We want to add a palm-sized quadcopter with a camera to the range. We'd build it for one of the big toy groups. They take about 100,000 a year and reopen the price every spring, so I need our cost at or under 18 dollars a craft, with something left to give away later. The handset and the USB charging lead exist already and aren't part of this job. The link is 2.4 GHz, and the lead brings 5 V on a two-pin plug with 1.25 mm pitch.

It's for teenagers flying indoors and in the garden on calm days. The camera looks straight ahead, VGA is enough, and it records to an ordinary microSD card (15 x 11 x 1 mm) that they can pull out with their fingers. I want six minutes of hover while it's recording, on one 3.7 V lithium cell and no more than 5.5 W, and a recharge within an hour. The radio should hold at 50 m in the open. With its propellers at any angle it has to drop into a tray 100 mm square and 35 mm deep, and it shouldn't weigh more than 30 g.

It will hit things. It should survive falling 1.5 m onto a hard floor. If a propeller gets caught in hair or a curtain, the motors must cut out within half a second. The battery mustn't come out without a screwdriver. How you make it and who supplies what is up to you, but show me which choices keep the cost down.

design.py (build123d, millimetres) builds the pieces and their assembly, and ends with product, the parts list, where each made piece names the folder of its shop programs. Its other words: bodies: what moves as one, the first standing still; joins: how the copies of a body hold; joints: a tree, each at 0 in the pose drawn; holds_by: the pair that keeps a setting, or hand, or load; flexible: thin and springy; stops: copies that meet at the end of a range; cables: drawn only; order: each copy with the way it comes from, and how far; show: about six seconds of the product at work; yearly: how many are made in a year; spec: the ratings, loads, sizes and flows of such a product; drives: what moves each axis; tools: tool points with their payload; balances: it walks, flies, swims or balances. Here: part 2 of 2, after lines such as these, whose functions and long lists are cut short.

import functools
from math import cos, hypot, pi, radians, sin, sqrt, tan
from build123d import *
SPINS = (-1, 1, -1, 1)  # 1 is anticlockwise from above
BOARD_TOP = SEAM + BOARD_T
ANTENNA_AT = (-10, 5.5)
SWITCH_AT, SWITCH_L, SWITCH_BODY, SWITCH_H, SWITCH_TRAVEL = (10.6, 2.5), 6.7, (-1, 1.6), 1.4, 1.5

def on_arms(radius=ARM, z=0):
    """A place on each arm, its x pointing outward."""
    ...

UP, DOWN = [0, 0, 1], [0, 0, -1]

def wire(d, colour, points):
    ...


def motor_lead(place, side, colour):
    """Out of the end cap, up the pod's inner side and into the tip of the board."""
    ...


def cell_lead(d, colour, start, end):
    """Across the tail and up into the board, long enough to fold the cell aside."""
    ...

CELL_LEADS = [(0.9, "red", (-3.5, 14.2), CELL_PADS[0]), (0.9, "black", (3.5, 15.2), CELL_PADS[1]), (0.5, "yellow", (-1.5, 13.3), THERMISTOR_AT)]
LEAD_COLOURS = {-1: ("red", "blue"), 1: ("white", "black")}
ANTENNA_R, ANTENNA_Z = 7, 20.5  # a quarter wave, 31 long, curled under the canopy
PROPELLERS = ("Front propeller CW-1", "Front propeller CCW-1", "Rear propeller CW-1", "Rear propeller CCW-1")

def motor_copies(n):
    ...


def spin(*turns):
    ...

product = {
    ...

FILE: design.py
    # Rails: CELL 3.7 V on two 0.9 leads: 3.3 A at full throttle, 5.8 A as all four motors start (6.6 A on a full cell). The cell gives 7.65 A, and cuts out at 8 A.
    #   USB 5 V, 0.26 A, from the charging socket to charger U5, which reads the cell's thermistor on a third lead and lights a red lamp in the tail until the cell is full (4.20 V).
    #   VBAT 3.7 V, the same currents, from CELL through MOSFET Q5, which the slide switch turns on: off, it cuts drives, logic and camera.
    #   +2V8, 30 mA, from regulator U4: controller U1, gyro and accelerometer U2, radio U3 with the wire antenna.
    #   A second +2V8, 160 mA, from the recorder's regulator: its controller and card, and the camera through its ribbon.
    # Motors 1 to 4: VBAT and MOSFETs Q1 to Q4, each with a flyback diode and a shunt, on two 0.4 leads. The controller reads the shunts, and stops all four when one is blocked for 0.3 s.
    # Recorder: VBAT, ground and trigger through the stack plug. The arms leave no room for plugs: the leads of motors and cell are soldered through the flight board.
    "cables": [
        *[motor_lead(place, side, colour) for place, way in zip(on_arms(), SPINS) for side, colour in zip((1, -1), LEAD_COLOURS[way])],
        *[cell_lead(*lead) for lead in CELL_LEADS],
        wire(0.6, "white", [((*ANTENNA_AT, BOARD_TOP), UP), ((ANTENNA_AT[0] + 3.5, ANTENNA_AT[1], ANTENNA_Z), (1, 0, 0)), ((0, ANTENNA_AT[1], ANTENNA_Z), (1, 0, 0)),
                            ((ANTENNA_R, ANTENNA_AT[1] - ANTENNA_R, ANTENNA_Z), (0, -1, 0)), ((ANTENNA_R, -9.5, ANTENNA_Z), (0, -1, 0))]),
    ],
    "order": [
        {"group": "flight electronics", "steps": [
            {"put": ["Flight board-1"]},
            {"put": ["Switch body-1", "Switch slider-1"], "from": UP, "travel": 5},
            {"put": ["Charging socket-1", "Stack plug-1"], "from": DOWN, "travel": 5}]},
        {"group": "recorder", "steps": [
            {"put": ["Recorder board-1"]},
            {"put": ["Stack socket-1", "Ribbon socket-1"], "from": UP, "travel": 5},
            {"put": ["Card socket-1"], "from": DOWN, "travel": 5}]},
        {"group": "belly", "steps": [
            {"put": ["Lower frame-1"]},
            {"put": ["Foam pad-1"], "from": UP, "travel": 20}]},
        # Tongue and stack plug make nose and boards one stiff unit; the cell may sit 0.5 off its place.
        {"put": ["Nose-1"]},
        {"put": ["Camera block-1", "Camera lens-1", "Camera ribbon-1"], "from": [0, 1, 0], "travel": 12},
        {"put": ["@recorder"], "from": [0, 1, 0], "travel": 8},
        {"put": ["@flight electronics"], "from": UP, "travel": 10},
        {"put": ["Cell pad-1", "Thin pad-1"], "from": DOWN, "travel": 8},
        {"put": ["Cell-1", "Cell protection-1"], "from": DOWN, "travel": 10},
        # A nest holds the unit, and the motors with their leads turned inward. All leads are soldered and trimmed on the open top of the board, the cell's last.
        *[{"put": motor_copies(k + 1), "from": UP, "travel": 20} for k in range(4)],
        {"put": ["Top shell-1"], "from": UP, "travel": 20},
        {"put": ["@belly"], "from": DOWN, "travel": 22},
        {"put": [f"Screw-{k + 1}" for k in range(4)], "from": DOWN, "travel": 16},
        {"put": list(PROPELLERS), "from": UP, "travel": 8},
        {"put": ["Memory card-1"], "from": [-1, 0, 0], "travel": 18},
    ],
    "show": [
        {"move": {"power switch": SWITCH_TRAVEL}, "seconds": 0.6},
        {"light": True, "seconds": 0.4},
        {"move": spin(1, 1, 1, 1), "seconds": 1, "steady": True},
        {"move": spin(5, 5, 5, 5), "seconds": 1.6, "steady": True},
        {"move": spin(9, 7, 9, 7), "seconds": 1.2, "steady": True},
        {"move": spin(11, 9, 13, 11), "seconds": 1.2, "steady": True},
    ],
    "spec": {"grams": 24.5, "volts": 3.7, "watts": 5.5, "run_hours": 0.1},
}
